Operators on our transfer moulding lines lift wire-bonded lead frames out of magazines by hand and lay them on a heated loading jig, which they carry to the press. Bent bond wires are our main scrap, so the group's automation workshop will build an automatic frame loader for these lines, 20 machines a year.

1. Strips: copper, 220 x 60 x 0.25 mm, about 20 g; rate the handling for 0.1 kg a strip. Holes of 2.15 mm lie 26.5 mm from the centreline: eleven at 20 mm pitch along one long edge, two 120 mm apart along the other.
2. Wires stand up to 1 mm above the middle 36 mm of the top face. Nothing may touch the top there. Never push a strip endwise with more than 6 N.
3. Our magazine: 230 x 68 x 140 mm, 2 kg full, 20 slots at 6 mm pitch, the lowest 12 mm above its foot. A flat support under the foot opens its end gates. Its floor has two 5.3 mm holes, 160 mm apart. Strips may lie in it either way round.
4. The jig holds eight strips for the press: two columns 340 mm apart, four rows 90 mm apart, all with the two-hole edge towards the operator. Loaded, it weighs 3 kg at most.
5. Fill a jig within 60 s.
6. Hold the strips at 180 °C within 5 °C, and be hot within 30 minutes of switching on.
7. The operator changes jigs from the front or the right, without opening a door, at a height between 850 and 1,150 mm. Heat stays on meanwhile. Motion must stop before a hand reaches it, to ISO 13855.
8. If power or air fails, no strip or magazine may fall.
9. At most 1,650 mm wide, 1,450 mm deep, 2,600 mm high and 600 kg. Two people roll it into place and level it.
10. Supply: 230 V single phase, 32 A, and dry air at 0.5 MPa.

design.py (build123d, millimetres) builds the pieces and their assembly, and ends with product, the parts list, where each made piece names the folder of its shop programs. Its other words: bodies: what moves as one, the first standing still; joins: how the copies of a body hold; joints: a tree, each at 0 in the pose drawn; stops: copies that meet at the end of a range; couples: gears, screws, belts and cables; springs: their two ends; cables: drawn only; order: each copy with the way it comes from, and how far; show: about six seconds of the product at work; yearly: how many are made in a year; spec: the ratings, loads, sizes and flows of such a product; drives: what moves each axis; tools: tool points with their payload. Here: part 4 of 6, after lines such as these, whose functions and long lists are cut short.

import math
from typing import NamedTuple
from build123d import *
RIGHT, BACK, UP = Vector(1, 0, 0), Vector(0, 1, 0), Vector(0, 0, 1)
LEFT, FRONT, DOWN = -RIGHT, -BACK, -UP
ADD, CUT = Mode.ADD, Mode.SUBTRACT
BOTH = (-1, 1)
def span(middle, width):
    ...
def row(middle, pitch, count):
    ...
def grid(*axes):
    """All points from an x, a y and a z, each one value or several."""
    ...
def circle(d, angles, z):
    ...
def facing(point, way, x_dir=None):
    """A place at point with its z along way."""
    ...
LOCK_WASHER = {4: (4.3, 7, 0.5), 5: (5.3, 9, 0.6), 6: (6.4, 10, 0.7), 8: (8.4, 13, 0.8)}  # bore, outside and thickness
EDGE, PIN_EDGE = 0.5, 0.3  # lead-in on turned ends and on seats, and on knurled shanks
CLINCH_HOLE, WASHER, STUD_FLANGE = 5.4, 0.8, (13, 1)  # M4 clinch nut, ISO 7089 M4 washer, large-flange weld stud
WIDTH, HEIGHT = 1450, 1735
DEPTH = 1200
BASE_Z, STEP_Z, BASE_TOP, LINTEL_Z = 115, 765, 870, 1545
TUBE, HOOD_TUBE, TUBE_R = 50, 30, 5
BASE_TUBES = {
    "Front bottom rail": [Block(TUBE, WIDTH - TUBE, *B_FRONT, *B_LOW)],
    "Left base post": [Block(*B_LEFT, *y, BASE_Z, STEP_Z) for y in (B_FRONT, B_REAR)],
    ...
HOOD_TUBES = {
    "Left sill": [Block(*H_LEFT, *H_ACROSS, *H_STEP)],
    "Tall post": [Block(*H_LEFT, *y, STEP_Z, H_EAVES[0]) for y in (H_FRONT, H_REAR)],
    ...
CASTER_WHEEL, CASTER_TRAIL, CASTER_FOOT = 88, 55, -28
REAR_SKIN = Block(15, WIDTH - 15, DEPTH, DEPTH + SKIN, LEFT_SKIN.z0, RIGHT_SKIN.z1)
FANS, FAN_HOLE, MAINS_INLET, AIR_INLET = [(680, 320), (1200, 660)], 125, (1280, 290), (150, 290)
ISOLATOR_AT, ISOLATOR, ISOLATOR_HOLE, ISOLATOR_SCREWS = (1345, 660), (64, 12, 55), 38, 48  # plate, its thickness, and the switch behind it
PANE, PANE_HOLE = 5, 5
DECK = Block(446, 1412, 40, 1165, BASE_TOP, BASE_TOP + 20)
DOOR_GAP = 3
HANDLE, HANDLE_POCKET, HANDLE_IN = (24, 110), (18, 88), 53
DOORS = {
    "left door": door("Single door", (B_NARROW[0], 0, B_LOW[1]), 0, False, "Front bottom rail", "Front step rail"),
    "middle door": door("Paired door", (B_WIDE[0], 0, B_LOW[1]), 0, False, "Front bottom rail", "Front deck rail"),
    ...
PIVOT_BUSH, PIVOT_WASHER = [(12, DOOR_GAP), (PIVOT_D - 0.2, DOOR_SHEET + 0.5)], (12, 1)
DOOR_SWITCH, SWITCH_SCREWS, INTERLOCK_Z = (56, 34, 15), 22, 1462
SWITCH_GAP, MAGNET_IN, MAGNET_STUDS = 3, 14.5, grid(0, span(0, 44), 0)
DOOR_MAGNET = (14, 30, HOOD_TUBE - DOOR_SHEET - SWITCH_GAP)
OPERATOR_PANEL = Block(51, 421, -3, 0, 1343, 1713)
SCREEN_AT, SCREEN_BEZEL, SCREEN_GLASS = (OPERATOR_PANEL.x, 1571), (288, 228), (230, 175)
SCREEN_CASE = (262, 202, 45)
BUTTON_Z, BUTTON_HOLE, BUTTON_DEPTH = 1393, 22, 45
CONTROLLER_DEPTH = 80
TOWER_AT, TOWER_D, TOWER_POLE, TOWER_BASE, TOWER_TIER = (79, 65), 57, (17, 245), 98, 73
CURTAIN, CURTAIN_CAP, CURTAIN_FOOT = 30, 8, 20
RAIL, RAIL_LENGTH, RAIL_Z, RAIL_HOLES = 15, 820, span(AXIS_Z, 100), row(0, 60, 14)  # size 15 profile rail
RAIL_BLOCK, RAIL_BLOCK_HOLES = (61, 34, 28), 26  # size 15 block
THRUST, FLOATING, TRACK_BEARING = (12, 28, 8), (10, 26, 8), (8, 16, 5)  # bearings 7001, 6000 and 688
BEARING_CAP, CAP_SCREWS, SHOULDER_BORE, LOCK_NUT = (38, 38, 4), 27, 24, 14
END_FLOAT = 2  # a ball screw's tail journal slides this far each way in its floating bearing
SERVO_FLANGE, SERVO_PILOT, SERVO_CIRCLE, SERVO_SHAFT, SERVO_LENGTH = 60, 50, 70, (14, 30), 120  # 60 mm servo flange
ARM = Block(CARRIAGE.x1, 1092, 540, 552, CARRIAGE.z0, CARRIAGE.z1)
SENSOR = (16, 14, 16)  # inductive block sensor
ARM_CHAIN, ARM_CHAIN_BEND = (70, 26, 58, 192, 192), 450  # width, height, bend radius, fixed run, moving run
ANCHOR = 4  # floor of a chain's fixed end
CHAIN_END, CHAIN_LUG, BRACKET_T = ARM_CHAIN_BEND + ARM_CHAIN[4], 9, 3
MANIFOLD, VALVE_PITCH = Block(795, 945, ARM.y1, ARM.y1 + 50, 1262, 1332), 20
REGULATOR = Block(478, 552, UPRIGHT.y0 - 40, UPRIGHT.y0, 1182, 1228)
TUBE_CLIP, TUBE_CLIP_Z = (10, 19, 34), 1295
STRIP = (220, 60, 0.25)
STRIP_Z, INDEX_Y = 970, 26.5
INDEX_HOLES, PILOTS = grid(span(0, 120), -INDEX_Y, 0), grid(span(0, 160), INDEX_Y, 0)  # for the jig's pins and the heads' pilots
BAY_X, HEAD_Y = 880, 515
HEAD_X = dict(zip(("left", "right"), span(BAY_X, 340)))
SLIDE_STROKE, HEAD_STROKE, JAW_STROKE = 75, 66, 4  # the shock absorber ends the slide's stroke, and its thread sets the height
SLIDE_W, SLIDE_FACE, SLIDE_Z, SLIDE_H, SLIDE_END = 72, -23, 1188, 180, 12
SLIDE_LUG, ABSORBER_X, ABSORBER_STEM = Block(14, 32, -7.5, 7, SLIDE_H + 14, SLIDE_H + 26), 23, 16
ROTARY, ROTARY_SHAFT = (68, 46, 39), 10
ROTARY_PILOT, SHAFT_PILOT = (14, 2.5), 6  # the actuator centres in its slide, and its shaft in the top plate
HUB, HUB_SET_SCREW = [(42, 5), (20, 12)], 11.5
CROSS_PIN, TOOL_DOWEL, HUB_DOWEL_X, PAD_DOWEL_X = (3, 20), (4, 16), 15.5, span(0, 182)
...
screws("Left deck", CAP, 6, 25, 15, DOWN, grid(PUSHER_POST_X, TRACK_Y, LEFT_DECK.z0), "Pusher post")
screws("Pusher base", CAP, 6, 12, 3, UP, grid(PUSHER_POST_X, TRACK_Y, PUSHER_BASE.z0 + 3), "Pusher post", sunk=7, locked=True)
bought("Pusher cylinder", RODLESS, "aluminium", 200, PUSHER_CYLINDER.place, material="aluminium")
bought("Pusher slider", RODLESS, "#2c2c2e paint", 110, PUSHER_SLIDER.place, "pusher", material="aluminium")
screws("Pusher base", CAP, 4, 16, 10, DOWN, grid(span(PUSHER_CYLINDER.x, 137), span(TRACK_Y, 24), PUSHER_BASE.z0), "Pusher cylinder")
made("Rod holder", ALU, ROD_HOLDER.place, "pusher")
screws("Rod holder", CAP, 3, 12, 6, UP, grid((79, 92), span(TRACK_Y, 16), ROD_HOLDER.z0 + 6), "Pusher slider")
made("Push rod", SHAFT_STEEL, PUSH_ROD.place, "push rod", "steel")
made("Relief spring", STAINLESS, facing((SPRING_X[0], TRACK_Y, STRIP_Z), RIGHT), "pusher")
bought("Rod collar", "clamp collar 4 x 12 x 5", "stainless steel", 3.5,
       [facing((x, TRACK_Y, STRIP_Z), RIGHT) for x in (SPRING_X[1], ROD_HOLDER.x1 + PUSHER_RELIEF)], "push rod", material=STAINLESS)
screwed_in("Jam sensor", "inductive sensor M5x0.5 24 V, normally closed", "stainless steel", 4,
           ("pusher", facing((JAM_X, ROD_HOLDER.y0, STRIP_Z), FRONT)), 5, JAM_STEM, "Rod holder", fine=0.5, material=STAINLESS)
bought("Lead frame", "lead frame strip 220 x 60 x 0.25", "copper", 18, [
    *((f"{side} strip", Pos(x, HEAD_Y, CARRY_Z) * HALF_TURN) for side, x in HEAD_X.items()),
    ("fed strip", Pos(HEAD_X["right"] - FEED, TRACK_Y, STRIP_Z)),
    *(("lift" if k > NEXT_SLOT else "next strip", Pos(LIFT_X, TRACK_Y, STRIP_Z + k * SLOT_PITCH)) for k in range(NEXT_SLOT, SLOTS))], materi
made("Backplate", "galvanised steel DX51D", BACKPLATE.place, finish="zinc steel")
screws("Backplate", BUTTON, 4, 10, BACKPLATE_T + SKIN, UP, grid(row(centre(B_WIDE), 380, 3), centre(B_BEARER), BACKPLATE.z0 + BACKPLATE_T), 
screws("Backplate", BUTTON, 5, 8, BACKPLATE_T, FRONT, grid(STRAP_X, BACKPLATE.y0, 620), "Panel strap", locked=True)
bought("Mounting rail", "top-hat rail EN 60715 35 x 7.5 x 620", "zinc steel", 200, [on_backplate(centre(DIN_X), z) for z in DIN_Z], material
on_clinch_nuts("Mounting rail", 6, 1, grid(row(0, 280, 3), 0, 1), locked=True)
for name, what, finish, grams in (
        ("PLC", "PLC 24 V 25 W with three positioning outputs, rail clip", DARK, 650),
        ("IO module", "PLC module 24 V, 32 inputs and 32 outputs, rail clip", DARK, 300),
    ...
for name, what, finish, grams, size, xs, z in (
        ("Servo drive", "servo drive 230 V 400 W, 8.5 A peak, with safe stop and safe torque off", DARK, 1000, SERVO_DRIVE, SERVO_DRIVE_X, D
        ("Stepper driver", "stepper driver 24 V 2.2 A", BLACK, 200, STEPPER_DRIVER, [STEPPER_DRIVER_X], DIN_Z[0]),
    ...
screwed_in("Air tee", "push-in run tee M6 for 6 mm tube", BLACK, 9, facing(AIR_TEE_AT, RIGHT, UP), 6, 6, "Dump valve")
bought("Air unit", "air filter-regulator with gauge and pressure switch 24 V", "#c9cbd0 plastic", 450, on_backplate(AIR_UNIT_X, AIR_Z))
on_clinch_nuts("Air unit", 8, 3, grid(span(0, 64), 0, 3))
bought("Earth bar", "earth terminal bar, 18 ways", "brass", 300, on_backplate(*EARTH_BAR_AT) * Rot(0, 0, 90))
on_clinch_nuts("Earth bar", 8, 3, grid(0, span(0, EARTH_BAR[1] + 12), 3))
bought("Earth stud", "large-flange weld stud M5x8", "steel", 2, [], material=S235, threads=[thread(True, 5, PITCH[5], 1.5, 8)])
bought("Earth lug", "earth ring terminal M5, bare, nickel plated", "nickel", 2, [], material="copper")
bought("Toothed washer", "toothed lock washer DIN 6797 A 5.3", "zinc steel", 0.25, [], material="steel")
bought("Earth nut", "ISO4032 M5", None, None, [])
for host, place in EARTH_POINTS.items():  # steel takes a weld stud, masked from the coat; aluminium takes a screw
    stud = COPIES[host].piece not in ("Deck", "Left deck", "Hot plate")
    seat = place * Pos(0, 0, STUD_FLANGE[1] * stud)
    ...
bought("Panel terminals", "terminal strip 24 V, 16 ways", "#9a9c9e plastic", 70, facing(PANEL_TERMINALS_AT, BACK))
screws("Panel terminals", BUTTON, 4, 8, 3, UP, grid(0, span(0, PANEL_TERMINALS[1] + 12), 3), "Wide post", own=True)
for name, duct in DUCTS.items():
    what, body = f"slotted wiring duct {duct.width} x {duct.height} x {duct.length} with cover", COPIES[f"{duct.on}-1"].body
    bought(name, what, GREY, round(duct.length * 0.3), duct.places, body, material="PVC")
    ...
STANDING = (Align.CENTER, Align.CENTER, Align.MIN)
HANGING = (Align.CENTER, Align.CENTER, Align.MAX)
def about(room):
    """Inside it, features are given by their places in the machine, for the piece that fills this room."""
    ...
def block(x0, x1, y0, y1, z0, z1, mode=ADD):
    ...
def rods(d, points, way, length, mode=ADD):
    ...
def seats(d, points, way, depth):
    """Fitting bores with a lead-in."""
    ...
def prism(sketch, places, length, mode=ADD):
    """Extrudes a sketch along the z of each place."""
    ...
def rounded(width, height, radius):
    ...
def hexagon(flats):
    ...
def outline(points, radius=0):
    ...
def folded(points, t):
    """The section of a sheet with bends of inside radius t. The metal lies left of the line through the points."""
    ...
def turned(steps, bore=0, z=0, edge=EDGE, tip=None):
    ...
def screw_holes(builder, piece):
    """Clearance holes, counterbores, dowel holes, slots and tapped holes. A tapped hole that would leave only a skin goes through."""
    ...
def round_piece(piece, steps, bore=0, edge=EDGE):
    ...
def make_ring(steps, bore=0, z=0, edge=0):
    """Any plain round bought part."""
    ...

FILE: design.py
def make_guide_block():
    length, width, height = RAIL_BLOCK
    with BuildPart() as part:
        block(*span(0, 40), *span(0, width), 4.3, height)
        block(*span(0, length), *span(0, width - 1), 4.3, height - 1)  # end caps with wipers
        block(*span(0, length), *span(0, RAIL + 0.08), 0, RAIL + 0.04, CUT)
        with Locations(*grid(0, span(0, RAIL), 9)):
            Box(length, 3.92, 3.92)
        screw_holes(part, "Guide block")
    return part.part


def make_ball_screw(d, drive_end, tail_at):
    """Drive end, lock-nut thread with journal, ball track and tail journal."""
    pair, shoulder_at = 2 * THRUST[2], tail_at - END_FLOAT
    return make_ring([(10, drive_end), (THRUST[0], LOCK_NUT + 2 + pair), (d, shoulder_at - pair - 3), (14, 3), (FLOATING[0], FLOATING[2] + 2 * END_FLOAT)],
                     z=-drive_end - LOCK_NUT - 2, edge=EDGE)


def make_ball_nut(piece, sizes, pilot):
    d, body, flange, flats, _ = sizes
    with BuildPart() as part:
        with BuildSketch():
            Circle(flange / 2)
            Rectangle(flats, flange, mode=Mode.INTERSECT)
        extrude(amount=10)
        turned([(body - 0.04, 46)], z=-pilot)
        Hole(d / 2 + 0.04)
        screw_holes(part, piece)
    return part.part


def make_servo_motor(piece):
    with BuildPart() as part:
        prism(rounded(SERVO_FLANGE, SERVO_FLANGE, 4), [Pos(0, 0, -8)], 8)
        with BuildSketch(Plane.XY.offset(-8)):
            Rectangle(SERVO_FLANGE, SERVO_FLANGE)
            with GridLocations(SERVO_FLANGE, SERVO_FLANGE, 2, 2):
                Circle(13, mode=CUT)
        extrude(amount=32 - SERVO_LENGTH)
        turned([(56, 25)], z=-SERVO_LENGTH, edge=1)  # encoder
        turned([(SERVO_PILOT - 0.04, 3)], edge=0)
        for z in (-70, 12 - SERVO_LENGTH):  # power and encoder plugs
            block(-9, 9, 24, 42, *span(z, 18))
        rods(SERVO_SHAFT[0] + 0.1, [(0, 0, 3)], DOWN, SERVO_LENGTH - 12, CUT)
        rods(31, [(0, 0, -19.9)], DOWN, 55.2, CUT)
        screw_holes(part, piece)
    return part.part


def make_servo_rotor():
    d, length = SERVO_SHAFT
    return make_ring([(d, 25), (30, 55), (d, 20 + length)], z=-100, edge=EDGE)


def make_stepper_motor():
    side, length = STEPPER
    with BuildPart() as part:
        Box(side, side, length, align=HANGING)
        chamfer(part.edges().filter_by(Axis.Z), 4)
        turned([(STEPPER_PILOT, 2)], edge=0)
        block(-8, 8, -6, 6, -length - 6, -length)  # plug
        rods(5.1, [(0, 0, 2)], DOWN, length - 1, CUT)
        rods(23, [(0, 0, -9.9)], DOWN, 26.2, CUT)
        screw_holes(part, "Track motor")
    return part.part


def make_coupling(piece, d, length, bores):
    with BuildPart() as part:
        turned([(d, 0.4 * length), (d - 4, 0.2 * length), (d, 0.4 * length)])
        for bore, z in zip(bores, (0, length / 2)):
            rods(bore, [(0, 0, z)], UP, length / 2, CUT)
        screw_holes(part, piece)
    return part.part


def make_oldham_hub(piece, bore):
    width, height = OLDHAM_TONGUE
    with BuildPart() as part:
        turned([(OLDHAM_D, height + OLDHAM_HUB)], z=OLDHAM_DISC / 2 - height)
        with Locations(*grid(0, span(0, width + OLDHAM_D), OLDHAM_DISC / 2)):
            Box(OLDHAM_D, OLDHAM_D, height, align=HANGING, mode=CUT)
        Hole(bore / 2)
        screw_holes(part, piece)
    return part.part


def make_oldham_disc():
    width, height = OLDHAM_TONGUE
    with BuildPart() as part:
        Cylinder(OLDHAM_D / 2, OLDHAM_DISC)
        with Locations(Pos(0, 0, OLDHAM_DISC / 2), Pos(0, 0, -OLDHAM_DISC / 2) * Rot(0, 0, 90)):
            Box(OLDHAM_D + 1, width, 2 * height, mode=CUT)
    return part.part


def make_lock_washer(d):
    bore, outside, thickness = LOCK_WASHER[d]
    return make_ring([(outside, thickness)], bore)


def make_track_motor_rotor():
    with BuildPart() as part:
        turned([(5, 8), (22, 26), (5, 32)], z=-44, edge=0)
        block(-3, 3, MOTOR_FLAT, 3, 7, 22, CUT)
    return part.part


def make_timing_pulley(bore, flanged):
    rim = [(36, 1), (TIMING_PULLEY, 10), (36, 1)] if flanged else [(TIMING_PULLEY, 12)]
    return make_ring([*rim, (28, 13)], bore, z=-6)


def make_belt(centres, d, width, thickness):
    with BuildPart() as part:
        with BuildSketch():
            SlotCenterToCenter(centres, d + 2 * thickness)
            SlotCenterToCenter(centres, d, mode=CUT)
        extrude(amount=width / 2, both=True)
    return part.part


def make_cable_chain(piece, sizes, standing):
    """The bend lies about the origin and both runs go along +x: the fixed one at -y, the moving one at +y."""
    width, height, radius, fixed, moving = sizes
    pitch = math.pi * radius / 6
    pins = [Rot(0, 0, a) * Pos(0, radius) for a in range(0, 181, 30)]
    pins += [Pos(k * pitch, s * radius) for s, run in zip(BOTH, (fixed, moving)) for k in range(1, int((run - 25) / pitch) + 1)]
    with BuildSketch() as cheek:
        Circle(radius + height / 2 - 2)
        Circle(radius - height / 2 + 2, mode=CUT)
        Rectangle(3 * radius, 3 * radius, align=(Align.MIN, Align.CENTER), mode=CUT)
        for s, run in zip(BOTH, (fixed, moving)):
            with Locations((run / 2, s * radius)):
                Rectangle(run, height - 4)
        with Locations(*pins):
            RectangleRounded(pitch - 8, height, 4)
    with BuildSketch() as bars:
        with Locations(*pins), GridLocations(0, height - 3, 1, 2):
            Rectangle(pitch - 16, 3)
    with BuildPart() as part:
        prism(cheek.sketch, [Pos(0, 0, -width / 2), Pos(0, 0, width / 2 - 6)], 6)
        extrude(bars.sketch, width / 2, both=True)
        edge = radius + height / 2
        if standing:
            block(moving - CHAIN_LUG, moving, edge - 4, edge + 18, *span(0, width))
        else:
            block(moving - 20, moving, edge - CHAIN_LUG, edge, *span(0, width))
        screw_holes(part, piece)
    return part.part


def anchor_cheeks(width, height):
    with Locations(*grid(span(0, width + 3.2), 0, 0)):
        Box(2.8, 24, ANCHOR + height, align=STANDING)
    rods(6, [(-width, 0, ANCHOR + height / 2)], RIGHT, 2 * width, CUT)  # eyes for the last link's pins


def make_arm_chain_anchor():
    with BuildPart() as part:
        Box(ARM_CHAIN[0] + 6, 30, ANCHOR - 0.1, align=STANDING)
        anchor_cheeks(*ARM_CHAIN[:2])
        screw_holes(part, "Arm chain anchor")
    return part.part


def make_lift_chain_anchor():
    width, height = LIFT_CHAIN[:2]
    with BuildPart() as part:
        extrude(rounded(width + 20, height + 36, 4), ANCHOR)
        anchor_cheeks(width, height)
        Box(width + 0.4, height + 0.4, ANCHOR, align=STANDING, mode=CUT)
        screw_holes(part, "Lift chain anchor")
    return part.part


def make_slide_body():
    lug, anvil = SLIDE_LUG, SLIDE_LUG.z1 - ABSORBER_STEM - HEAD_STROKE
    with BuildPart() as part:
        block(*span(0, SLIDE_W), -7, ARM.y0 - HEAD_Y, SLIDE_END, SLIDE_H)
        for s in BOTH:  # the table's lugs run in these notches, and the shock absorber strikes the floor
            block(*sorted((s * (lug.x0 - 0.5), s * SLIDE_W)), -7, lug.y1 + 1, anvil, SLIDE_H, CUT)
        block(*span(0, 12.1), -7, -2, SLIDE_END, SLIDE_H, CUT)  # guide way
        rods(8.1, grid(span(0, 32), 8, SLIDE_END), UP, 30, CUT)
        rods(14.1, grid(span(0, 32), 8, SLIDE_END + 20), UP, SLIDE_STROKE + 12, CUT)  # twin bores with the area of one of 20
        screw_holes(part, "Slide body")
    return part.part


def make_slide_table():
    lug = SLIDE_LUG
    with BuildPart() as part:
        block(*span(0, SLIDE_W - 2), SLIDE_FACE, lug.y0, 0, SLIDE_H)
        chamfer(part.edges().filter_by(Axis.Z).group_by(Axis.Y)[0], 4)
        block(*span(0, SLIDE_W - 2), SLIDE_FACE, -SLIDE_FACE, 0, SLIDE_END)
        block(*span(0, 12), lug.y0, -2.05, 0, SLIDE_H - 2)
        block(-lug.x1, lug.x1, SLIDE_FACE + 4, lug.y0, SLIDE_H, lug.z1)  # stroke adjuster
        block(-lug.x1, lug.x1, *lug[2:])
        block(-lug.x0, lug.x0, SLIDE_FACE, *lug[3:], CUT)
        with Locations(*grid(span(0, 32), 8, SLIDE_END)):
            add(make_ring([(8, 20 + SLIDE_STROKE), (14, 10)]))
        rods(5, grid(span(0, 32), SLIDE_FACE, row(103, 59, 3)) + grid(0, SLIDE_FACE, (44, 58, 103, 118)), BACK, 8, CUT)
        seats(ROTARY_PILOT[0], [(0, 0, 0)], UP, ROTARY_PILOT[1] + 0.5)
        screw_holes(part, "Slide table")
    return part.part


def make_rotary_actuator():
    with BuildPart() as part:
        Box(*ROTARY, align=STANDING)
        chamfer(part.edges().filter_by(Axis.Z), 2)
        rods(ROTARY_PILOT[0] - 0.02, [(0, 0, ROTARY[2])], UP, ROTARY_PILOT[1])
        rods(ROTARY_SHAFT + 0.05, [(0, 0, 0)], UP, 34, CUT)
        rods(18.5, [(0, 0, 11.9)], UP, 12.2, CUT)
        screw_holes(part, "Rotary actuator")
    return part.part


def make_rotary_shaft():
    d, hub = ROTARY_SHAFT - 0.02, TOP_PLATE_Z + TOP_PLATE[2] - ROTARY_Z
    with BuildPart() as part:
        turned([(d, 12 - hub + SHAFT_PILOT), (18, 12), (d, 9)], z=hub - SHAFT_PILOT)
        block(-5, 5, -6, -4, *span(hub + HUB_SET_SCREW, 5), CUT)  # sunk flat for the set screw
        rods(CROSS_PIN[0], [(-d, 0, hub + HUB_SET_SCREW)], RIGHT, 2 * d, CUT)
    return part.part


def make_gripper():
    with BuildPart() as part:
        Box(*GRIPPER, align=STANDING)
        chamfer(part.edges().filter_by(Axis.Z), 1.5)
        block(*span(0, JAW.size[0] + 0.1), *span(0, 2 * (JAW.y1 + JAW_STROKE)), 0, 2, CUT)
        block(*span(0, 20.1), *span(0, 40), 1.95, RACK_Z[1] + 0.05, CUT)  # way for the racks
        rods(4.04, [(0, 0, RACK_Z[1])], UP, 3, CUT)
        rods(6.2, [(0, 0, RACK_Z[1] + 2.95)], UP, 2.1, CUT)
        screw_holes(part, "Gripper")
    return part.part


def make_gripper_jaw(piece):
    pitch, lean = math.pi * MODULE, math.tan(PRESSURE_ANGLE)
    teeth = [(MODULE * PINION_TEETH / 2 + depth, k * pitch + s * (pitch / 4 - depth * lean))
             for k in range(-4, 4) for s in BOTH for depth in (-MODULE, 1.25 * MODULE)[::-s]]
    with BuildPart() as part:
        block(*JAW._replace(z1=2))
        block(-10, 10, JAW.y0, 15, 2, RACK_Z[0] - 1)
        block(7, 10, JAW.y0, 15, 2, RACK_Z[1])
        prism(outline([(10, teeth[0][1]), *teeth, (10, teeth[-1][1])]), [Pos(0, 0, RACK_Z[0])], RACK_Z[1] - RACK_Z[0])
        screw_holes(part, piece)
    return part.part


def make_gripper_pinion():
    pitch_r, involute = MODULE * PINION_TEETH / 2, lambda a: math.tan(a) - a
    base_r = pitch_r * math.cos(PRESSURE_ANGLE)
    half_tooth = lambda r: 0.96 * math.pi / 2 / PINION_TEETH + involute(PRESSURE_ANGLE) - involute(math.acos(min(1, base_r / r)))
    flank = [pitch_r + MODULE * k for k in (-1.25, -0.5, 0, 0.5, 1)]
    polar = [(r, 2 * math.pi * k / PINION_TEETH + s * half_tooth(r)) for k in range(PINION_TEETH) for s in BOTH for r in flank[::-s]]
    with BuildPart() as part:
        prism(outline([(r * math.cos(a), r * math.sin(a)) for r, a in polar]), [Pos(0, 0, RACK_Z[0])], RACK_Z[1] - RACK_Z[0])
        turned([(4, 3), (6, 2)], z=RACK_Z[1], edge=0)
    return part.part


def make_ball_bushing():
    with BuildPart() as part:
        extrude(rounded(42, 42, 6), 8)
        turned([(BUSHING[0] - 0.03, BUSHING[1] + PLATFORM.size[2])], z=-PLATFORM.size[2])
        Hole(LIFT_SHAFT / 2 + 0.01)
        screw_holes(part, "Ball bushing")
    return part.part

def make_pusher_cylinder():
    b = PUSHER_CYLINDER
    with BuildPart() as part:
        with about(b):
            for x in (b.x0, b.x1 - 12):
                block(x, x + 12, *b[2:])
            rods(12, [(b.x0, b.y, b.z + 2)], RIGHT, b.size[0])
            rods(6, grid(b.x0, span(b.y, 24), b.z + 2), RIGHT, b.size[0])
            rods(9, grid(span(b.x, b.size[0] - 12), b.y0, b.z + 2), FRONT, 10)  # push-in ports
        screw_holes(part, "Pusher cylinder")
    return part.part


def make_pusher_slider():
    b = PUSHER_SLIDER
    with BuildPart() as part:
        Box(*b.size)
        with about(b):
            rods(12.1, [(b.x0, b.y, PUSHER_CYLINDER.z + 2)], RIGHT, b.size[0], CUT)
            rods(6.06, grid(b.x0, span(b.y, 24), PUSHER_CYLINDER.z + 2), RIGHT, b.size[0], CUT)
        screw_holes(part, "Pusher slider")
    return part.part


def make_stopper_cylinder():
    b = STOPPER_BODY
    with BuildPart() as part:
        Box(*b.size)
        with about(b):
            rods(6.06, grid(STOPPER_RODS, b.y, b.z1), DOWN, 28, CUT)
            rods(4.1, [(b.x, b.y, b.z1)], DOWN, 12, CUT)
            rods(10.1, [(b.x, b.y, b.z1 - 12)], DOWN, STOPPER_STROKE + 6, CUT)
            rods(9, STOPPER_PORTS, BACK, 10)  # push-in ports
        screw_holes(part, "Stopper cylinder")
    return part.part


def make_stopper_table():
    b = STOPPER_TABLE
    with BuildPart() as part:
        Box(*b.size)
        with about(b):
            rods(6, grid(STOPPER_RODS, b.y, b.z0), DOWN, 27)
            rods(4, [(b.x, b.y, b.z0)], DOWN, 12 + STOPPER_STROKE)
            rods(10, [(b.x, b.y, b.z0 - 12 - STOPPER_STROKE)], DOWN, 5)
        screw_holes(part, "Stopper table")
    return part.part


# ================================================================ bought: cabinet fittings

def make_caster_flange():
    with BuildPart() as part:
        extrude(rounded(94, 94, 10), -8)
        screw_holes(part, "Caster flange")
    return part.part


def make_caster_body():
    axle, top = (CASTER_TRAIL, 0, CASTER_WHEEL / 2), BASE_Z - 10
    with BuildPart() as part:
        with Locations((-8, 0, 0)):
            add(make_ring([(92, top - 24)], z=24, edge=3))
        with Locations((CASTER_FOOT + 6, 0, 0)):
            add(make_ring([(90, 24)], z=20, edge=5))
        extrude(Plane.XZ * outline([(0, 22), (78, 16), (88, 58), (58, top - 1), (0, top - 1)], 14), 40, both=True)
        turned([(70, 3)], z=top - 1, edge=0)  # swivel race
        rods(CASTER_WHEEL + 14, [Vector(axle) + FRONT * 31], BACK, 62, CUT)
        prism(rounded(80, 36, 4), [facing((CASTER_FOOT - 14, 50, 62), FRONT)], 100, CUT)  # window for the thumb wheel
        rods(16.4, [(CASTER_FOOT, 0, 0)], UP, 60, CUT)
        rods(12, [Vector(axle) + FRONT * 40], BACK, 80)
        prism(hexagon(17), [facing(Vector(axle) + BACK * 40 * s, BACK * s) for s in BOTH], 6)
    return part.part


def make_caster_wheel():
    with BuildPart() as part:
        with Locations(facing((CASTER_TRAIL, 0, CASTER_WHEEL / 2), BACK)):
            Cylinder(CASTER_WHEEL / 2, 56)
            fillet(part.edges().filter_by(GeomType.CIRCLE), 6)
            Cylinder(6, 56, mode=CUT)
    return part.part


def make_caster_foot():
    with BuildPart() as part, Locations((CASTER_FOOT, 0, 0)):
        add(make_ring([(56, 9), (16, 27), (50, 32)], z=10))
        rods(6, circle(52, range(0, 360, 30), 46), UP, 32, CUT)
    return part.part


def make_handle_grip():
    with BuildPart() as part:
        block(*span(0, HANDLE[0]), -11, 0, *span(0, HANDLE[1]))
        fillet(part.edges().filter_by(Axis.Z).group_by(Axis.Y)[0], 7)
        screw_holes(part, "Handle grip")
    return part.part


def make_handle_pocket():
    x, (width, height) = -HANDLE[0] / 2, HANDLE_POCKET
    with BuildPart() as part:
        block(x - width - 2, -x, 0, 3, *span(0, height + 8))
        block(x - width - 2, x + 8, 0, 15, *span(0, height + 4))
        block(x - width, x + 6, 0, 13, *span(0, height), CUT)
        screw_holes(part, "Handle pocket")
    return part.part


def make_door_catch():
    with BuildPart() as part:
        block(-24, 24, 0.5, 12, -3, 0)
        block(-14, 14, 0, 14, -12, 0)
        screw_holes(part, "Door catch")
    return part.part


def make_door_switch():
    """It reaches down past its lintel, to face the magnet."""
    length, width, height = DOOR_SWITCH
    with BuildPart() as part:
        prism(rounded(length, width, 2), [Pos(length / 2 - HOOD_TUBE / 2, 0, 0)], height)
        screw_holes(part, "Door switch")
    return part.part


def make_interlock_box():
    with BuildPart() as part:
        prism(rounded(46, 42, 2), [Pos(16, 0, 0)], 20)
        block(8, 40, -21, 21, 0, 6, CUT)  # the door's edge swings past here
        screw_holes(part, "Interlock box")
    return part.part


def make_door_magnet():
    width, length, height = DOOR_MAGNET
    with BuildPart() as part:
        block(*span(0, width), *span(0, length), STUD_FLANGE[1], height)
        prism(rounded(width, 58, 4), [Pos(0, 0, STUD_FLANGE[1])], PANE - STUD_FLANGE[1])
        rods(PANE_HOLE, MAGNET_STUDS, UP, PANE, CUT)
    return part.part


def make_filter_fan():
    with BuildPart() as part:
        extrude(rounded(152, 152, 6), 14)
        prism(rounded(FAN_HOLE - 1, FAN_HOLE - 1, 4), [Pos(0, 0, -50)], 50)
        rods(114, [(0, 0, 10)], DOWN, 60, CUT)
        with Locations(*grid(0, row(0, 11, 10), 12)):
            Box(116, 6, 4, mode=CUT)  # louvres
        turned([(44, 30)], z=-50, edge=0)
        with Locations(*grid(0, row(0, 11, 10), -49)):
            Box(118, 2, 2)  # finger guard
        screw_holes(part, "Filter fan")
    return part.part


def make_mains_inlet():
    with BuildPart() as part:
        extrude(rounded(76, 76, 6), 12)
        turned([(50, 30), (64, 55)], z=-30, edge=1)
        rods(58, [(0, 0, 55)], DOWN, 40, CUT)
        rods(6, circle(25, (90, 210, 330), 15), UP, 32)
        screw_holes(part, "Mains inlet")
    return part.part


def make_isolator():
    side, thickness, depth = ISOLATOR
    with BuildPart() as part:
        extrude(rounded(side, side, 5), thickness)
        Cylinder(ISOLATOR_HOLE / 2 - 1, depth, align=HANGING)
        screw_holes(part, "Isolator")
    return part.part


def make_isolator_knob():
    z = ISOLATOR[1]
    with BuildPart() as part:
        turned([(50, 6)], z=z, edge=1)
        prism(rounded(50, 12, 4), [Pos(0, 0, z + 6)], 20)
        rods(8, [(14, -6, z + 16)], BACK, 12, CUT)  # for a padlock
    return part.part


def make_tube_clip():
    width, height, depth = TUBE_CLIP
    with BuildPart() as part:
        Box(width, height, depth, align=STANDING)
        block(*span(0, width), *span(0, height - 4), 2, depth - 2, CUT)
        block(*span(0, width), -height / 2 - 10, 0, 0, 2)
        screw_holes(part, "Tube clip")
    return part.part


def make_duct(piece):
    length, width, height = DUCTS[piece][:3]
    with BuildPart() as part:
        Box(length, width, height - 2, align=STANDING)
        block(*span(0, length), *span(0, width - 4), 2, height, CUT)
        with Locations(*grid(row(0, SLOT_STEP, length // SLOT_STEP), 0, 9)):
            Box(SLOT_W, width, height - 18, align=STANDING, mode=CUT)
        screw_holes(part, piece)
    return part.part


def make_duct_cover(piece):
    length, width, height = DUCTS[piece][:3]
    with BuildPart() as part:
        block(*span(0, length), *span(0, width + 3), height - 8, height)
        block(*span(0, length), *span(0, width), height - 8, height - 2, CUT)
    return part.part


def make_curtain(ends):
    length = ends[1] - ends[0] - 2 * CURTAIN_CAP
    with BuildPart() as part:
        prism(rounded(CURTAIN - 2, CURTAIN, 3), [facing((-length / 2, 0, CURTAIN / 2 + 1), RIGHT)], length)
        block(*span(0, length), -7, 7, CURTAIN - 1, CURTAIN + 1, CUT)
    return part.part


def make_curtain_lens(ends):
    with BuildPart() as part:
        block(*span(0, ends[1] - ends[0] - 2 * CURTAIN_CAP), -7, 7, CURTAIN - 1, CURTAIN + 1)
    return part.part


def make_curtain_cap(piece):
    with BuildPart() as part:
        prism(rounded(CURTAIN - 2, CURTAIN, 3), [facing((-CURTAIN_CAP, 0, CURTAIN / 2 + 1), RIGHT)], CURTAIN_CAP)
        screw_holes(part, piece)
    return part.part


# ================================================================ bought: instruments, sensors and controls

def make_touchscreen():
    with BuildPart() as part:
        extrude(rounded(*SCREEN_BEZEL, 5), 6)
        chamfer(part.edges().group_by(Axis.Z)[-1], 2)
        Box(*SCREEN_CASE, align=HANGING)
        block(*span(0, SCREEN_GLASS[0]), *span(0, SCREEN_GLASS[1]), 3, 6, CUT)
        screw_holes(part, "Touchscreen")
    return part.part


def make_inlay(x, y, z):
    """A display glass or keypad in an instrument's face."""
    with BuildPart() as part:
        block(*x, *y, *z)
    return part.part


def make_screen_clamp():
    reach = SCREEN_CASE[2] - OPERATOR_PANEL.size[1]
    with BuildPart() as part:
        extrude(Plane.XZ * folded([(-18, -2), (8, -2), (8, reach)], 2), 8, both=True)
        screw_holes(part, "Screen clamp")
    return part.part


def button_barrel():
    turned([(20, BUTTON_DEPTH - 14), (BUTTON_HOLE, 14)], z=-BUTTON_DEPTH, edge=0)


def make_selector_switch():
    with BuildPart() as part:
        button_barrel()
        turned([(32, 8)], edge=1)
        prism(rounded(28, 7, 2), [Pos(0, 0, 8) * Rot(0, 0, 45)], 14)
    return part.part


def make_push_button():
    with BuildPart() as part:
        button_barrel()
        turned([(30, 9)], edge=1)
        rods(24, [(0, 0, 5)], UP, 4, CUT)
    return part.part


def make_stop_button():
    with BuildPart() as part:
        with BuildSketch():
            Circle(44)
            Rectangle(70, 88, mode=Mode.INTERSECT)
        extrude(amount=3)
        turned([(66, 22)], 58, z=3, edge=0)  # guard
        turned([(28, 14)], z=3, edge=0)
        button_barrel()
    return part.part


def make_dome(d, height, z=0):
    with BuildPart() as part:
        rods(d, [(0, 0, z)], UP, height)
        fillet(part.edges().group_by(Axis.Z)[-1], min(0.6 * height, d / 5))
    return part.part


def make_rocker_switch():
    with BuildPart() as part:
        Box(21, 15, 2, align=STANDING)
        Box(19, 12.7, 11, align=HANGING)
        extrude(Plane.XZ * outline([(-8.3, 2), (8.3, 2), (8.3, 5.1), (-8.3, 3)]), 5, both=True)
        with Locations(*grid(span(0, 7), 0, -11)):
            Box(0.8, 4.8, 6.1, align=HANGING)
    return part.part


def make_controller(sizes, radius):
    face, hole = sizes
    with BuildPart() as part:
        extrude(rounded(face, face, radius), 6)
        Box(hole - 0.4, hole - 0.4, CONTROLLER_DEPTH, align=HANGING)
    return part.part


def make_controller_clip(sizes):
    case = sizes[1] - 0.4
    with BuildPart() as part:
        Box(case + 8, case + 10, 14, align=HANGING)
        Box(case, case, 14, align=HANGING, mode=CUT)
    return part.part


def make_tower_pole():
    d, length = TOWER_POLE
    return round_piece("Tower pole", [(54, 7), (d, length - 7)], 13)


def make_tower_base():
    r = TOWER_D / 2
    with BuildPart() as part:
        revolve(Plane.XZ * outline([(0, 0), (13, 0), (20, 16), (r - 2, 18), (r, 22), (r, TOWER_BASE), (0, TOWER_BASE)]), Axis.Z)
        with Locations(Rot(0, 0, -135)), Locations(*grid(r, 0, row(72, 5, 3))):
            Box(6, 14, 2.5, mode=CUT)  # buzzer slots
    return part.part


def make_tower_tier(top=False):
    with BuildPart() as part:
        turned([(TOWER_D - 2, 3), *[(TOWER_D, 12), (TOWER_D - 1, 2)] * 5], edge=0)
        if top:
            add(make_dome(TOWER_D, 12, TOWER_TIER))
    return part.part


def make_proximity_sensor():
    with BuildPart() as part:
        Box(32, SENSOR[1], 4, align=STANDING)
        Box(*SENSOR, align=STANDING)
        screw_holes(part, "Proximity sensor")
    return part.part


def make_strip_sensor():
    with BuildPart() as part:
        block(-10, 10, -5, 40, 0, 11)
        screw_holes(part, "Strip sensor")
    return part.part


def make_orientation_sensor():
    with BuildPart() as part:
        block(-42, 42, -6, 10, 0, 11)
        screw_holes(part, "Orientation sensor")
    return part.part


def make_jig_sensor():
    with BuildPart() as part:
        extrude(rounded(30, 30, 5), 16)
        Cylinder(3, 10, align=HANGING)
        with Locations(Pos(0, 10, 8) * Rot(-90 - SENSOR_DIP, 0, 0)):
            Cylinder(6, 16, align=STANDING)  # the optics
    return part.part


def make_hex_stud(d, length, flats, height):
    """A thermocouple, cut-out or sensor: a hexagon on a threaded stem."""
    with BuildPart() as part:
        extrude(hexagon(flats), height)
        Cylinder(d / 2, length, align=HANGING)
    return part.part


def make_head_regulator():
    b = REGULATOR
    with BuildPart() as part:
        with about(b):
            block(b.x0, b.x0 + 28, b.y1 - 3, b.y1, b.z0, b.z1)
            block(b.x0 + 14, b.x1 - 18, b.y0 + 10, b.y1 - 3, b.z0 + 4, b.z1 - 4)
            rods(32, [(b.x, b.y0 + 10, b.z)], FRONT, 10)  # gauge
            rods(27, [(b.x, b.y0, b.z)], BACK, 2, CUT)
            rods(24, [(b.x1 - 18, b.y + 3, b.z)], RIGHT, 18)  # knob
        screw_holes(part, "Head regulator")
    return part.part


def make_valve_manifold():
    b = MANIFOLD
    with BuildPart() as part:
        with about(b):
            block(*b._replace(y1=b.y0 + 6))
            block(b.x0 + 12, b.x1 - 12, b.y0, b.y0 + 24, b.z0, b.z1)
            for x in row(b.x, VALVE_PITCH, 6):
                block(*span(x, VALVE_PITCH - 2), b.y0 + 24, b.y1, b.z0 + 3, b.z1 - 3)
        screw_holes(part, "Valve manifold")
    return part.part


def make_mounting_rail():
    half, height = DIN_RAIL[0] / 2, DIN_RAIL[1]
    side = [(half - 4, 0), (half - 4, height - 1), (half, height - 1), (half, height), (half - 5, height), (half - 5, 1)]
    with BuildPart() as part:
        extrude(Plane.YZ * outline(side + [(-y, z) for y, z in side[::-1]]), (DIN_X[1] - DIN_X[0]) / 2, both=True)
        screw_holes(part, "Mounting rail")
    return part.part


def make_rail_device(piece):
    """A case with a terminal ledge above and below, and a clip foot round the rail's brims."""
    width, height, depth = DEVICES[piece][:3]
    with BuildPart() as part:
        block(*span(0, width), *span(0, height), 4, depth - 12)
        block(*span(0, width), *span(0, height - 30), depth - 12, depth)
        block(*span(0, width), *span(0, DIN_RAIL[0]), DIN_RAIL[1] - 1, DIN_RAIL[1], CUT)
        block(*span(0, width), *span(0, DIN_RAIL[0] - 3), 4, DIN_RAIL[1], CUT)
        with Locations(*grid(row(0, 10, width // 10), span(0, height - 15), depth - 12)):
            Box(6, 6, 6, mode=CUT)
    return part.part


def make_plate_device(piece, size):
    """A case with a screw lug above and below, and its plugs in front."""
    width, height, depth = size
    with BuildPart() as part:
        Box(width, height, depth - 8, align=STANDING)
        Box(width - 10, height + 24, 3, align=STANDING)
        with Locations(*grid(0, row(0, height / 3, 3), depth - 8)):
            Box(width / 3, height / 4, 8, align=STANDING)
        screw_holes(part, piece)
    return part.part


def make_air_unit():
    with BuildPart() as part:
        Box(76, 30, 3, align=STANDING)
        Box(50, 44, 55, align=STANDING)
        rods(40, [(0, -22, 30)], FRONT, 85)  # bowl
        rods(34, [(0, 22, 30)], BACK, 55)  # knob
        rods(38, [(0, 0, 55)], UP, 16)  # gauge
        screw_holes(part, "Air unit")
    return part.part


def make_air_tee():
    length, at, branch = AIR_TEE
    with BuildPart() as part:
        turned([(6, 6), (12, length)], z=-6, edge=0)
        rods(11, [(0, 0, at)], RIGHT, branch)
        rods(3, [(0, 0, at)], RIGHT, branch, CUT)
        Hole(1.75)
    return part.part


def make_earth_lug():
    with BuildPart() as part:
        turned([(10, 1)], edge=0)
        block(-2.5, 2.5, 0, 16, 0, 1)
        block(-2.5, 2.5, 8, 16, 0, 5)
        Hole(2.65)
    return part.part


def toothed_void(tip, under=0):
    """The magazine's inside, with a pair of slots for each strip."""
    root, wall = STRIP[1] / 2 + 0.5, 5
    side = [(tip, wall)]
    for z in (FIRST_SLOT + k * SLOT_PITCH for k in range(SLOTS)):
        side += [(tip, z - under), (root, z - under), (root, z + SLOT_H), (tip, z + SLOT_H)]
    side.append((tip, MAGAZINE[2] - wall))
    return side + [(-y, z) for y, z in side[::-1]]


def make_magazine():
    length, width, height = MAGAZINE
    with BuildPart() as part:
        with BuildSketch(Plane.YZ):
            Rectangle(width, height, align=(Align.CENTER, Align.MIN))
            Polygon(*toothed_void(STRIP[1] / 2 - 2), align=None, mode=CUT)
        extrude(amount=length / 2, both=True)
        with Locations(*grid(GATE_X, 0, 0)):
            Box(GATE[0] + 0.2, GATE[1] + 0.4, height, align=STANDING, mode=CUT)
        rods(MAGAZINE_PIN[1][0] + 0.3, [(x - LIFT_X, 0, 0) for x in MAGAZINE_PINS], UP, 6, CUT)
    return part.part


def make_magazine_gate():
    with BuildPart() as part:
        with BuildSketch(Plane.YZ):
            Rectangle(GATE[1], MAGAZINE[2], align=(Align.CENTER, Align.MIN))
            Polygon(*toothed_void(STRIP[1] / 2 - 3, under=0.3), align=None, mode=CUT)
        extrude(amount=GATE[0] / 2, both=True)
    return part.part


def make_jig_handle():
    d, centres, height, bend = BOW
    with BuildPart() as part:
        with BuildLine(Plane.YZ) as path:
            FilletPolyline((-centres / 2, 0), (-centres / 2, height), (centres / 2, height), (centres / 2, 0), radius=bend)
        with BuildSketch(), Locations((0, -centres / 2)):
            Circle(d / 2)
        sweep(path=path.line)
        screw_holes(part, "Jig handle")
    return part.part


def make_jig_handle_grip():
    with BuildPart() as part, Locations(facing((0, -BOW_GRIP[1] / 2, BOW[2]), BACK)):
        add(make_ring([BOW_GRIP], BOW[0], edge=1))
    return part.part


def make_lead_frame():
    with BuildPart() as part:
        with BuildSketch():
            Rectangle(*STRIP[:2])
            with Locations(*grid(row(0, 20, 11), -INDEX_Y, 0), *(-Vector(p) for p in INDEX_HOLES)):
                Circle(1.075, mode=CUT)
            with GridLocations(20, 24, 10, 2), GridLocations(12, 0, 2, 1):  # lead fields beside each die pad
                Rectangle(5, 20, mode=CUT)
        extrude(amount=STRIP[2])
    return part.part


# ================================================================ joins

def touching(a, b):
    overlaps = sorted(min(a[k + 1], b[k + 1]) - max(a[k], b[k]) for k in (0, 2, 4))
    return abs(overlaps[0]) < 0.01 and overlaps[1] > 12


def welds(first, second):
    rooms = [{f"{name}-{k}": b for name, blocks in group.items() for k, b in enumerate(blocks, 1)} for group in (first, second)]
    return [[a, b, "weld"] for a in rooms[0] for b in rooms[1] if (first is not second or a < b) and touching(rooms[0][a], rooms[1][b])]

def joined(piece, others, how):
    """Joins every copy of a piece to the nearest copy of the others."""
    position = lambda name: COPIES[name].place.position
    return [[copy, min(names(*others), key=lambda n: (position(n) - position(copy)).length), how] for copy in names(piece)]


BASE_POSTS = ["Left base post", "Middle base post", "Right base post"]
JOINS = [
    *welds(BASE_TUBES, BASE_TUBES), *welds(HOOD_TUBES, HOOD_TUBES),  # MIG, ground flush outside
    *welds({name: [skin] for name, skin in HOOD_SKINS.items()}, HOOD_TUBES),  # stitch welds from inside
    *joined("Post cap", BASE_POSTS, "weld"), *joined("Corner cap", BASE_POSTS, "weld"),
    *([pad, f"{end} {level} rail-1", "weld"] for pad, (level, end) in zip(names("Deck pad"), [(a, b) for a in ("step", "step", "deck", "deck") for b in ("Front", "Rear")])),
    *joined("Caster plate", ["Side bottom rail"], "weld"), *joined("Caster plate", ["Front bottom rail", "Rear bottom rail"], "weld"),
    *joined("Panel strap", ["Deck bearer"], "weld"),
    *([stud, HOSTS[stud], "weld"] for stud in names("Weld stud", "Earth stud")),
    *([copy, HOSTS[copy], "press"] for copy in names("Clinch nut", "Pane stud")),
    *([f"Grommet-{k}", "Deck-1" if p[2] == DECK.z1 else "Left deck-1", "press"] for k, p in enumerate(GROMMETS.values(), 1)),
    ["Roof grommet-1", "Roof-1", "press"], *([f.copy, f.into, "press"] for f in FIXINGS if f.pin),
    *joined("Cross pin", ["Tool hub"], "press"), *joined("Guide pin", ["Finger bar"], "press"),
    *joined("Pilot pin", ["Backing pad"], "press"), *joined("Jig pin", ["Loading jig"], "press"),
    *joined("Jig locator", ["Hot plate"], "press"), *joined("Magazine pin", ["Lift platform"], "press"),
    *joined("Rocker switch", ["Operator panel"], "snap"),
    *joined("Controller clip", ["Controller"], "clamp"), *joined("Small controller clip", ["Small controller"], "clamp"),
    *(join for device in DEVICES for join in joined(device, ["Mounting rail"], "clamp")),
    *joined("Stop collar", ["Lift shaft"], "clamp"), *joined("Rod collar", ["Push rod"], "clamp"),
    *([f"{hub}-1", f"{shaft}-1", "clamp"] for hub, shaft in (
        ("Servo coupling", "Carriage motor rotor"), ("Servo coupling", "Carriage ball screw"),
        ("Motor pulley", "Lift motor rotor"), ("Screw pulley", "Lift ball screw"))),
    # The inner rings of these bearings are push fits: the track's shafts pull out, and the ball screws slide as they grow.
    *joined("Track bearing outer", ["Track rail"], "press"), *joined("Floating bearing outer", ["End plate", "Lift top"], "press"),
    ["Loading jig-1", "Hot plate-1", "rests"], ["Magazine-1", "Lift platform-1", "rests"],
    *([strip, "Magazine-1", "rests"] for strip in names("Lead frame")[4:]),
]


# ================================================================ order of assembly

class Step(NamedTuple):
    """pieces: a piece, or the parts of a bought unit that go in together; way: where they come from (None: along their own z; a list: several moves)."""
    pieces: object
    way: object = UP
    travel: float = 150
    only: object = None
    reach: object = None


class Group(NamedTuple):
    """reach: for screws inside the cabinet, a function of their place that gives the rest of their way."""
    name: str
    steps: list
    way: object = UP
    travel: float = 300
    reach: object = None


def entry(copies, way, travel):
    plain = lambda vector: [round(v, 3) + 0 for v in vector]
    return {"put": copies, "path": [plain(move) for move in way]} if isinstance(way, list) else {"put": copies, "from": plain(way), "travel": travel}


def in_order(steps):
    """Spells the steps out. Each screw goes in, after its lock washer, as soon as all that it fastens is there."""
    order, there = [], set()
    rides = {"Jig sensor": "Jig sensor dome", "Pinch stud": "Pinch roller"}
    own_z = lambda copy: Plane(COPIES[copy].place).z_dir
    for step in steps:
        if isinstance(step, Group):
            inner, copies = in_order(step.steps)
            order += [{"group": step.name, "steps": inner}, entry([f"@{step.name}"], step.way, step.travel)]
            there |= copies
        else:
            parts = [step.pieces] if isinstance(step.pieces, str) else step.pieces
            for k, first in enumerate(names(parts[0])):
                if step.only is None or k in step.only:
                    unit = [first, *(n for n in names(*parts[1:]) if nearest(parts[0], COPIES[n].place) == first)]
                    way = own_z(first) if step.way is None else step.way(Plane(COPIES[first].place)) if callable(step.way) else step.way
                    order.append(entry(unit, way, step.travel))
                    there |= set(unit)
        due = {}
        for f in FIXINGS:
            if f.copy not in there and {f.holds or f.into, f.into, *f.through} <= there:
                piece = COPIES[f.copy].piece
                key = (piece, tuple(round(v, 3) for v in own_z(f.copy)), f.length + f.sunk + 5, f.copy if piece in rides or step.reach else "")
                washers, copies = due.setdefault(key, ([], []))
                washers += [f.washer] * bool(f.washer)
                copies += [f.copy, f.copy.replace(piece, rides[piece])] if piece in rides else [f.copy]
        for (_, way, travel, _), layers in due.items():
            for copies in filter(None, layers):
                order.append(entry(copies, [Vector(way) * travel, *step.reach(COPIES[copies[0]].place.position)] if step.reach else way, travel))
                there |= set(copies)
    return order, there


def stacked(host, *pieces):
    return [Step(piece, (lambda own: -own.z_dir) if piece == "Pane stud" else None, 25, [names(piece).index(name) for name in hosted(host, piece)]) for piece in pieces]


def earthing(host):
    return stacked(host, "Earth stud", "Earth lug", "Toothed washer", "Earth nut")


def with_cover(*ducts):
    return [Step(piece, None, 70, reach=lambda at, out=Plane(DUCTS[duct].places[0]).z_dir: [out * 70]) for duct in ducts for piece in (duct, f"{duct} cover")]


def hung_door(k, body, d):
    inward, along = Plane(d.place).y_dir, Plane(d.place).x_dir
    same = [[b for b, other in DOORS.items() if other.piece == d.piece].index(body)]
    leaf = names(d.piece)[same[0]]
    fittings, way_out = earthing(leaf), [inward * 90, RIGHT * 1500]
    if body in GLAZED:
        fittings = [*stacked(leaf, "Pane stud", "Weld stud"), Step(d.piece.replace("door", "pane"), inward, 40, same),
                    Step("Door magnet", inward, 40, [list(GLAZED).index(body)]), *stacked(leaf, "Washer", "Locking nut")]
        way_out = [along * 20, inward * 90, along * 130, UP * 1000]
    # The bush stands on the sill, and the door is lifted over its step. Washer, sleeve and screws follow from inside.
    return [Step("Door catch", -inward, 60, [k], lambda at: [inward * -60]), Step("Pivot bush", [UP * 10, inward * -60], only=[k]),
            Group(body, [Step(d.piece, only=same), *fittings, Step("Handle grip", -inward, 30, [k]), Step("Handle pocket", inward, 30, [k])],
                  [UP * (DOOR_GAP + PIVOT_BUSH[1][1]) / 2, inward * -100]),
            *(Step(name, [way * 19, *way_out], only=[k], reach=lambda at: way_out) for name, way in (("Pivot washer", UP), ("Pivot sleeve", DOWN)))]


def through_roof(at):
    return [(RIGHT if at.X < TUBE else LEFT if at.X > WIDTH - TUBE else BACK if at.Y < TUBE else FRONT) * 90, UP * 1000]


def head(k, side):
    one, two, four = ([k * n + j for j in range(n)] for n in (1, 2, 4))
    bars = [Group(f"{side} {jaw} fingers", [Step("Finger bar", only=[j]), Step("Guide pin", way, 40, [2 * j, 2 * j + 1]),
                                            Step("Finger", way, 30, range(4 * j, 4 * j + 4))], way, 50) for j, jaw, way in zip(two, ("rear", "front"), (BACK, FRONT))]
    tool = [Step("Top plate", only=one), Step(["Gripper", *JAWS, "Gripper pinion"], DOWN, 50, one), Step("Jaw arm", lambda own: own.y_dir, 40, two),
            Step("Tool hub", UP, 30, one), Step("Tool post", DOWN, 80, four), Step("Tool plate", DOWN, 50, one), Step("Backing pad", DOWN, 30, one),
            Step("Pilot pin", DOWN, 20, two), Step("Lead frame", DOWN, 20, one), *bars]
    return [Step(["Slide body", "Slide table"], FRONT, 100, one), Step(["Rotary actuator", "Rotary shaft"], DOWN, 60, one),
            Group(f"{side} tool", tool, DOWN, 40), Step("Cross pin", RIGHT, 30, one)]


TRACK_STEPS = [
    Step("Track rail", only=[0]), Step("Track stand", BACK, 60), Step("Belt bed", BACK, 30, [0]), Step(["Track bearing outer", "Track bearing inner"], BACK, 80, [0, 1]),
    Group("rear rail", [Step("Track rail", only=[1]), Step("Belt bed", FRONT, 30, [1]), Step(["Track bearing outer", "Track bearing inner"], FRONT, 30, [2, 3])], BACK, 60),
    # The slack belts drop in between the beds. Each pulley is set into its belt and drawn to its bearing, and the shaft is pushed through.
    *(Step("Track belt", [inward * 14, UP * 60], only=[k]) for k, inward in enumerate((BACK, FRONT))),
    *(Step("Track pulley", [inward * 9.2, end * 60], only=[2 * j + k]) for j, end in enumerate((LEFT, RIGHT)) for k, inward in enumerate((BACK, FRONT))),
    Step("Idler shaft", FRONT, 110), Step("Drive shaft", FRONT, 110),
    Step("Strip sensor", UP, 80, [0, 1]), Step("End stop"), Step("Orientation sensor"),
    *(Group(f"pinch roller {k + 1}", [Step("Pinch block", only=[k])], UP, 40) for k in range(2))]
DECK_STEPS = [
    Step("Deck"), *earthing("Deck-1"), Step("Grommet", only=range(11)), Step("Table post"), Step("Sensor post"), Step("Insulating washer"),
    Group("hot plate", [Step("Hot plate"), Step("Jig locator"), Step("Heater block", DOWN, 30), Step("Cartridge heater", [FRONT * (HEATER[1] + 3), DOWN * 30]),
                        Step("Heater tab", lambda own: -own.z_dir, 30), *earthing("Hot plate-1")]), Step("Disc spring", UP, 30),
    Step(["Stopper cylinder", "Stopper table"]), Step("Stopper blade"),
    Group("strip stand", [Step("Strip stand"), Step("Strip sensor", RIGHT, 30, [2])]), Group("track", TRACK_STEPS), Step(["Track coupling", "Coupling disc", "Coupling motor hub"], BACK, 50),
    Group("track motor", [Step("Stepper bracket"), Step(["Track motor", "Track motor rotor"], BACK, 60)], BACK, 30)]
LIFT_STEPS = [
    Step("Lift base"), Step(["Thrust bearing outer", "Thrust bearing inner"], DOWN, 40, [3]), Step(["Thrust bearing outer", "Thrust bearing inner"], DOWN, 40, [2]),
    Step("Bearing cap", DOWN, 30, [1]), Step("Tension plate", DOWN, 30), Step(["Lift motor", "Lift motor rotor"]), Step("Lift shaft"), Step("Stop collar", UP, 600, [0, 1]),
    Group("platform", [Step("Lift platform"), Step("Magazine pin"), Step("Ball bushing"), Step("Magazine guide"),
                       Group("magazine sensor", [Step("Sensor bracket"), Step("Proximity sensor", FRONT, 30, [5])], UP, 60),
                       Step(["Lift ball nut", "Lift ball screw"], UP, 300)], UP, 650),
    Step("Lock nut", DOWN, 60, [1]), Step("Stop collar", UP, 250, [2, 3]), Group("lift stay", [Step("Lift stay"), Step("Proximity sensor", FRONT, 30, [3, 4])], UP, 600),
    Group("lift top", [Step("Lift top"), Step(["Floating bearing outer", "Floating bearing inner"], DOWN, 30, [1])], UP, 40),
    Step("Screw pulley", DOWN, 60), Group("belt and pulley", [Step("Motor pulley"), Step("Lift belt", [BACK * 20, UP * 30])], DOWN, 60),
    *(Step(name, DOWN, 60) for name in ("Belt guard", "Guard sleeve", "Guard washer"))]
COLUMN_STEPS = [
    Step("Left deck"), *earthing("Left deck-1"), Step("Grommet", only=range(11, 14)), LIFT_STEPS[0]._replace(way=DOWN), *LIFT_STEPS[1:], Step("Lift chain anchor"), Step("Lift cable chain"),
    Step("Pusher post"), Step("Pusher base"), Step(["Pusher cylinder", "Pusher slider"]), Step("Rod holder"), Step("Relief spring"),
    Step("Rod collar", only=[0]), Step("Push rod", RIGHT, 60), Step("Rod collar", RIGHT, 100, [1]),
    Step("Shelf stand"), Step("Magazine shelf", FRONT), Step("Shelf fence")]
BEAM_STEPS = [
    Step("Beam"), Step("Guide rail", RIGHT, 60), Step("Guide block", BACK, 520),
    Group("spindle", [
        Step(["Carriage ball screw", "Carriage ball nut"]), Step("Nut housing", FRONT, 450),
        Group("fixed end", [Step("Bearing block"), *(Step(["Thrust bearing outer", "Thrust bearing inner"], FRONT, 40, [k]) for k in (1, 0)),
                            Step("Bearing cap", FRONT, 30, [0])], FRONT, 80), Step("Lock nut", FRONT, 50, [0])], RIGHT, 80),
    Group("floating end", [Step("End plate"), Step(["Floating bearing outer", "Floating bearing inner"], FRONT, 50, [0])], BACK, 60),
    Step("Servo coupling", FRONT, 60), Step("Motor plate", FRONT, 40), Step(["Carriage motor", "Carriage motor rotor"], FRONT, 180),
    Step("Motor cover", RIGHT, 100), Step("Proximity sensor", DOWN, 30, [0, 1, 2]),
    Group("arm", [Step("Arm plate"), Step("Arm rib", BACK, 50), Step("Carriage plate", LEFT, 50), Step("Valve manifold", BACK), Step("Tube clip", FRONT, 50),
                  *(step for k, side in enumerate(HEAD_X) for step in head(k, side))], RIGHT, 100),
    Step("Sensor dog", DOWN, 30), Step("Chain tray"), Step("Arm chain anchor"), Step("Arm cable chain"), Step("Chain bracket"), *with_cover("Arm duct")]
HOOD_STEPS = [
    *(Step(name, UP if name in ("Left sill", "Left lintel", "Right lintel", "Roof rail", "Roof bearer") else lambda own: BACK if own.origin.Y > 1000 else FRONT, 60)
      for name in list(HOOD_TUBES)[:7]), *(Step(name) for name in list(HOOD_TUBES)[7:]),
    Group("front skin", [Step("Hood front"), *stacked("Hood front-1", "Clinch nut", "Pane stud")], FRONT, 50),
    Step("Hood rear", BACK, 50), Step("Hood left", LEFT, 50), Step("Hood right", RIGHT, 50), *earthing("Right sill-1"),
    Step("Front pane", BACK, 60), *stacked("Hood front-1", "Washer", "Locking nut"),
    *(Step(name, lambda own: [own.z_dir * 70, own.x_dir * 70]) for name in ("Door switch", "Interlock box")),
    Step("Panel terminals", None, 40), *with_cover("Bay post duct", "Right roof duct", "Rear roof duct", "Left roof duct", "Door post duct")]
ORDER = [
    *(Step(name) for name in BASE_TUBES), Step("Post cap"), Step("Corner cap"), Step("Deck pad"), Step("Caster plate", DOWN), Step("Panel strap", FRONT),
    *earthing("Right base post-1"),
    Step(["Caster flange", "Caster body", "Caster wheel", "Caster foot"], DOWN, reach=lambda at: [UP * 60, FRONT * DEPTH]), Step("Floor sheet", RIGHT, 1500),
    Group("switchgear", [Step("Backplate"), *stacked("Backplate-1", "Clinch nut"), *earthing("Backplate-1"), Step("Mounting rail", FRONT),
                         *(Step(name, RIGHT, 700) for name in DEVICES), *with_cover("Panel duct"), Step("Earth bar", FRONT),
                         *(Step(name, FRONT) for name in ("Servo drive", "Stepper driver", "Line filter", "Air unit", "Dump valve", "Pusher valve", "Stopper valve"))], [FRONT * 20, RIGHT * WIDTH]),
    Group("column", COLUMN_STEPS), Group("main deck", DECK_STEPS),
    *(Group(f"upright {k + 1}", [Step("Upright foot", only=[k]), Step("Upright", only=[k])]) for k in range(2)),
    Step("Head regulator", FRONT, 50), Group("carriage axis", BEAM_STEPS), Group("hood", HOOD_STEPS, UP, 820, through_roof),
    Group("full magazine", [Step(["Magazine", "Magazine gate"]), Step("Lead frame", RIGHT, 250, range(3, 9))], UP, 100),
    *(step for k, (body, d) in enumerate(DOORS.items()) for step in hung_door(k, body, d)),
    *(Group(f"{name.lower()} {k + 1}", [Step([name, f"{name} lens", f"{name} cap"], only=[k]), Step("Curtain bracket", lambda own: own.x_dir, 30, [first + 2 * k, first + 2 * k + 1])], way, 60)
      for name, way, first in (("Front curtain", FRONT, 0), ("Side curtain", RIGHT, 4)) for k in range(2)),
    Step("Post filler", lambda own: -own.y_dir, 60),
    Group("operator panel", [Step("Operator panel"), Step(["Touchscreen", "Touchscreen glass"], FRONT), Step("Screen clamp", BACK), Step("Selector switch", FRONT),
                             Step(["Push button", "Green lens", "Red lens", "Yellow lens"], FRONT), Step(["Stop button", "Stop mushroom"], FRONT),
                             Step("Ring nut", BACK), Step("Rocker switch", FRONT)], FRONT, 100),
    Group("controller panel", [Step("Controller panel"), *(step for name in ("Small controller", "Controller") for step in (
        Step([name, f"{name} display", f"{name} keypad"], FRONT), Step(f"{name} clip", BACK)))], FRONT, 120),
    Group("roof", [Step("Roof"), Step(["Tower pole", "Tower base", "Green tier", "Amber tier", "Red tier"]), Step("Roof grommet", DOWN, 20)], UP, 50),
    *(Group(skin.lower(), [Step(skin), *earthing(f"{skin}-1")], way, 100) for skin, way in (("Left skin", LEFT), ("Right skin", RIGHT))),
    Group("rear skin", [Step("Rear skin"), *earthing("Rear skin-1"), Step("Filter fan", BACK), Step("Mains inlet", BACK),
                        Step(["Isolator", "Isolator knob"], BACK), Step("Air inlet", BACK), Step("Air inlet nut", FRONT)], BACK, 100),
    Step("Corner guard", FRONT, 60),
    Group("jig", [Step("Loading jig"), Step("Jig pin", UP, 20), Step(["Jig handle", "Jig handle grip"])], UP, 30),
    Step("Lead frame", [RIGHT * 160, UP * 30, FRONT * 900], only=[2]),
]


# ================================================================ cables and air tubes

WIRE, MAINS, EARTH, AIR = "#55555c plastic", "#b8541a plastic", "#9ab81e plastic", "black rubber"
HOT_LEAD, HOT_EARTH = "#d9d2c0 rubber", "#9ab81e rubber"  # glass-braided silicone, for all that ends on the hot plate
NEUTRAL, TYPE_K = "#2a5caa plastic", "#2f7d46 rubber"  # thermocouple extension cable, in glass-braided silicone
CORE = {6: 5, 4: 4.2, 1.5: 3}  # single cores: mm2 and diameter
UNDER_DECK, UNDER_STEP = 785, 660
CABLES = []


def cable(d, finish, *route):
    """Lays a cable through its corners, which are rounded. A body's name puts the corners after it on that body."""
    corners, body = [], "frame"
    for item in route:
        if isinstance(item, str):
            body = item
        elif not corners or (Vector(item) - corners[-1][1]).length > 0.1:
            corners.append((body, Vector(item)))
    legs = [b - a for (_, a), (_, b) in zip(corners, corners[1:])]
    through = [(*corners[0], legs[0])]
    for k, ((body, corner), a, b) in enumerate(zip(corners[1:], legs, legs[1:])):
        back = min(4.2 * d * math.tan(math.radians(a.get_angle(b)) / 2), a.length * (0.49 if k else 0.95), b.length * (0.49 if k < len(legs) - 2 else 0.95))
        through += [(body, corner - a.normalized() * back, a), (body, corner + b.normalized() * back, b)] if back > 1 else [(body, corner, b)]
    through.append((*corners[-1], legs[-1]))
    CABLES.append({"d": d, "finish": finish, "through": [[body, [round(v, 1) for v in p], [round(v, 3) for v in way.normalized()]] for body, p, way in through]})


def slots_of(duct, x0, x1):
    d = DUCTS[duct]
    return [x for x in row(d.places[0].position.X, SLOT_STEP, d.length // SLOT_STEP) if x0 + 4 <= x <= x1 - 4]


def terminals(x, size):
    """The free places on top of a device of the upper row, each under a slot of the panel duct."""
    return iter([(slot, BACKPLATE.y0 - y, DIN_Z[0] + size[1] / 2) for y in (15, 25, 35, 45) if y < size[2] - 15 for slot in slots_of("Panel duct", *span(x, size[0]))])


TERMINALS = {name: terminals(sizes[4][0], sizes) for name, sizes in DEVICES.items() if sizes[3] == 0} | {
    "carriage drive": terminals(SERVO_DRIVE_X[0], SERVO_DRIVE), "lift drive": terminals(SERVO_DRIVE_X[1], SERVO_DRIVE),
    "stepper driver": terminals(STEPPER_DRIVER_X, STEPPER_DRIVER)}
LANES = [(0, 0), (-5, 7), (5, -7), (5, 7), (-5, -7), (8, 0), (-5, 0), (0, 9), (0, -9), (9, 5), (9, -5), (4, 0), (0, 4.5)]


def drop(grommet, lane, z, device=None):
    """From height z down through a grommet, and on under the deck to a device."""
    x, y, deck = Vector(GROMMETS[grommet]) + LANES[lane]
    level, riser = UNDER_DECK + (device is not None) * (20 - 7 * (len(CABLES) % 11)), 540 + 7 * (lane % 7)
    below = [(x, y, level)] if deck == DECK.z1 else [(x, y, UNDER_STEP), (riser, y, UNDER_STEP), (riser, y, level)]
    if device is None:
        return [(x, y, z), below[0]]
    end = next(TERMINALS[device])
    return [(x, y, z), *below, *[(below[-1][0], end[1], level)] * (abs(below[-1][0] - end[0]) > 50), (*end[:2], level), end]


def front_of(device, k=0, dx=0, dz=0):
    _, _, depth, rail, xs = DEVICES[device]
    return xs[k] + dx, BACKPLATE.y0 - depth, DIN_Z[rail] + dz


def patch(d, finish, a, b, y=330):
    cable(d, finish, a, *((x, y, z) for x, _, z in (a, b)), b)


# Mains
inlet, breaker = (MAINS_INLET[0], REAR_SKIN.y1 - 30, MAINS_INLET[1]), front_of("Main breaker", dz=-15)
feed, load = ((x, REAR_SKIN.y1 - ISOLATOR[2], ISOLATOR_AT[1]) for x in span(ISOLATOR_AT[0], 18))
cable(13, MAINS, inlet, (inlet[0], 1060, inlet[2]), (feed[0], 1060, 450), (feed[0], 1060, feed[2]), feed)
cable(13, MAINS, load, (load[0], 1000, load[2]), (1415, 700, inlet[2]), (1415, 290, breaker[2]), (breaker[0], 290, breaker[2]), breaker)
filter_at = [(LINE_FILTER_X, BACKPLATE.y0 - LINE_FILTER[2], DIN_Z[1] + z) for z in (-33, 33)]
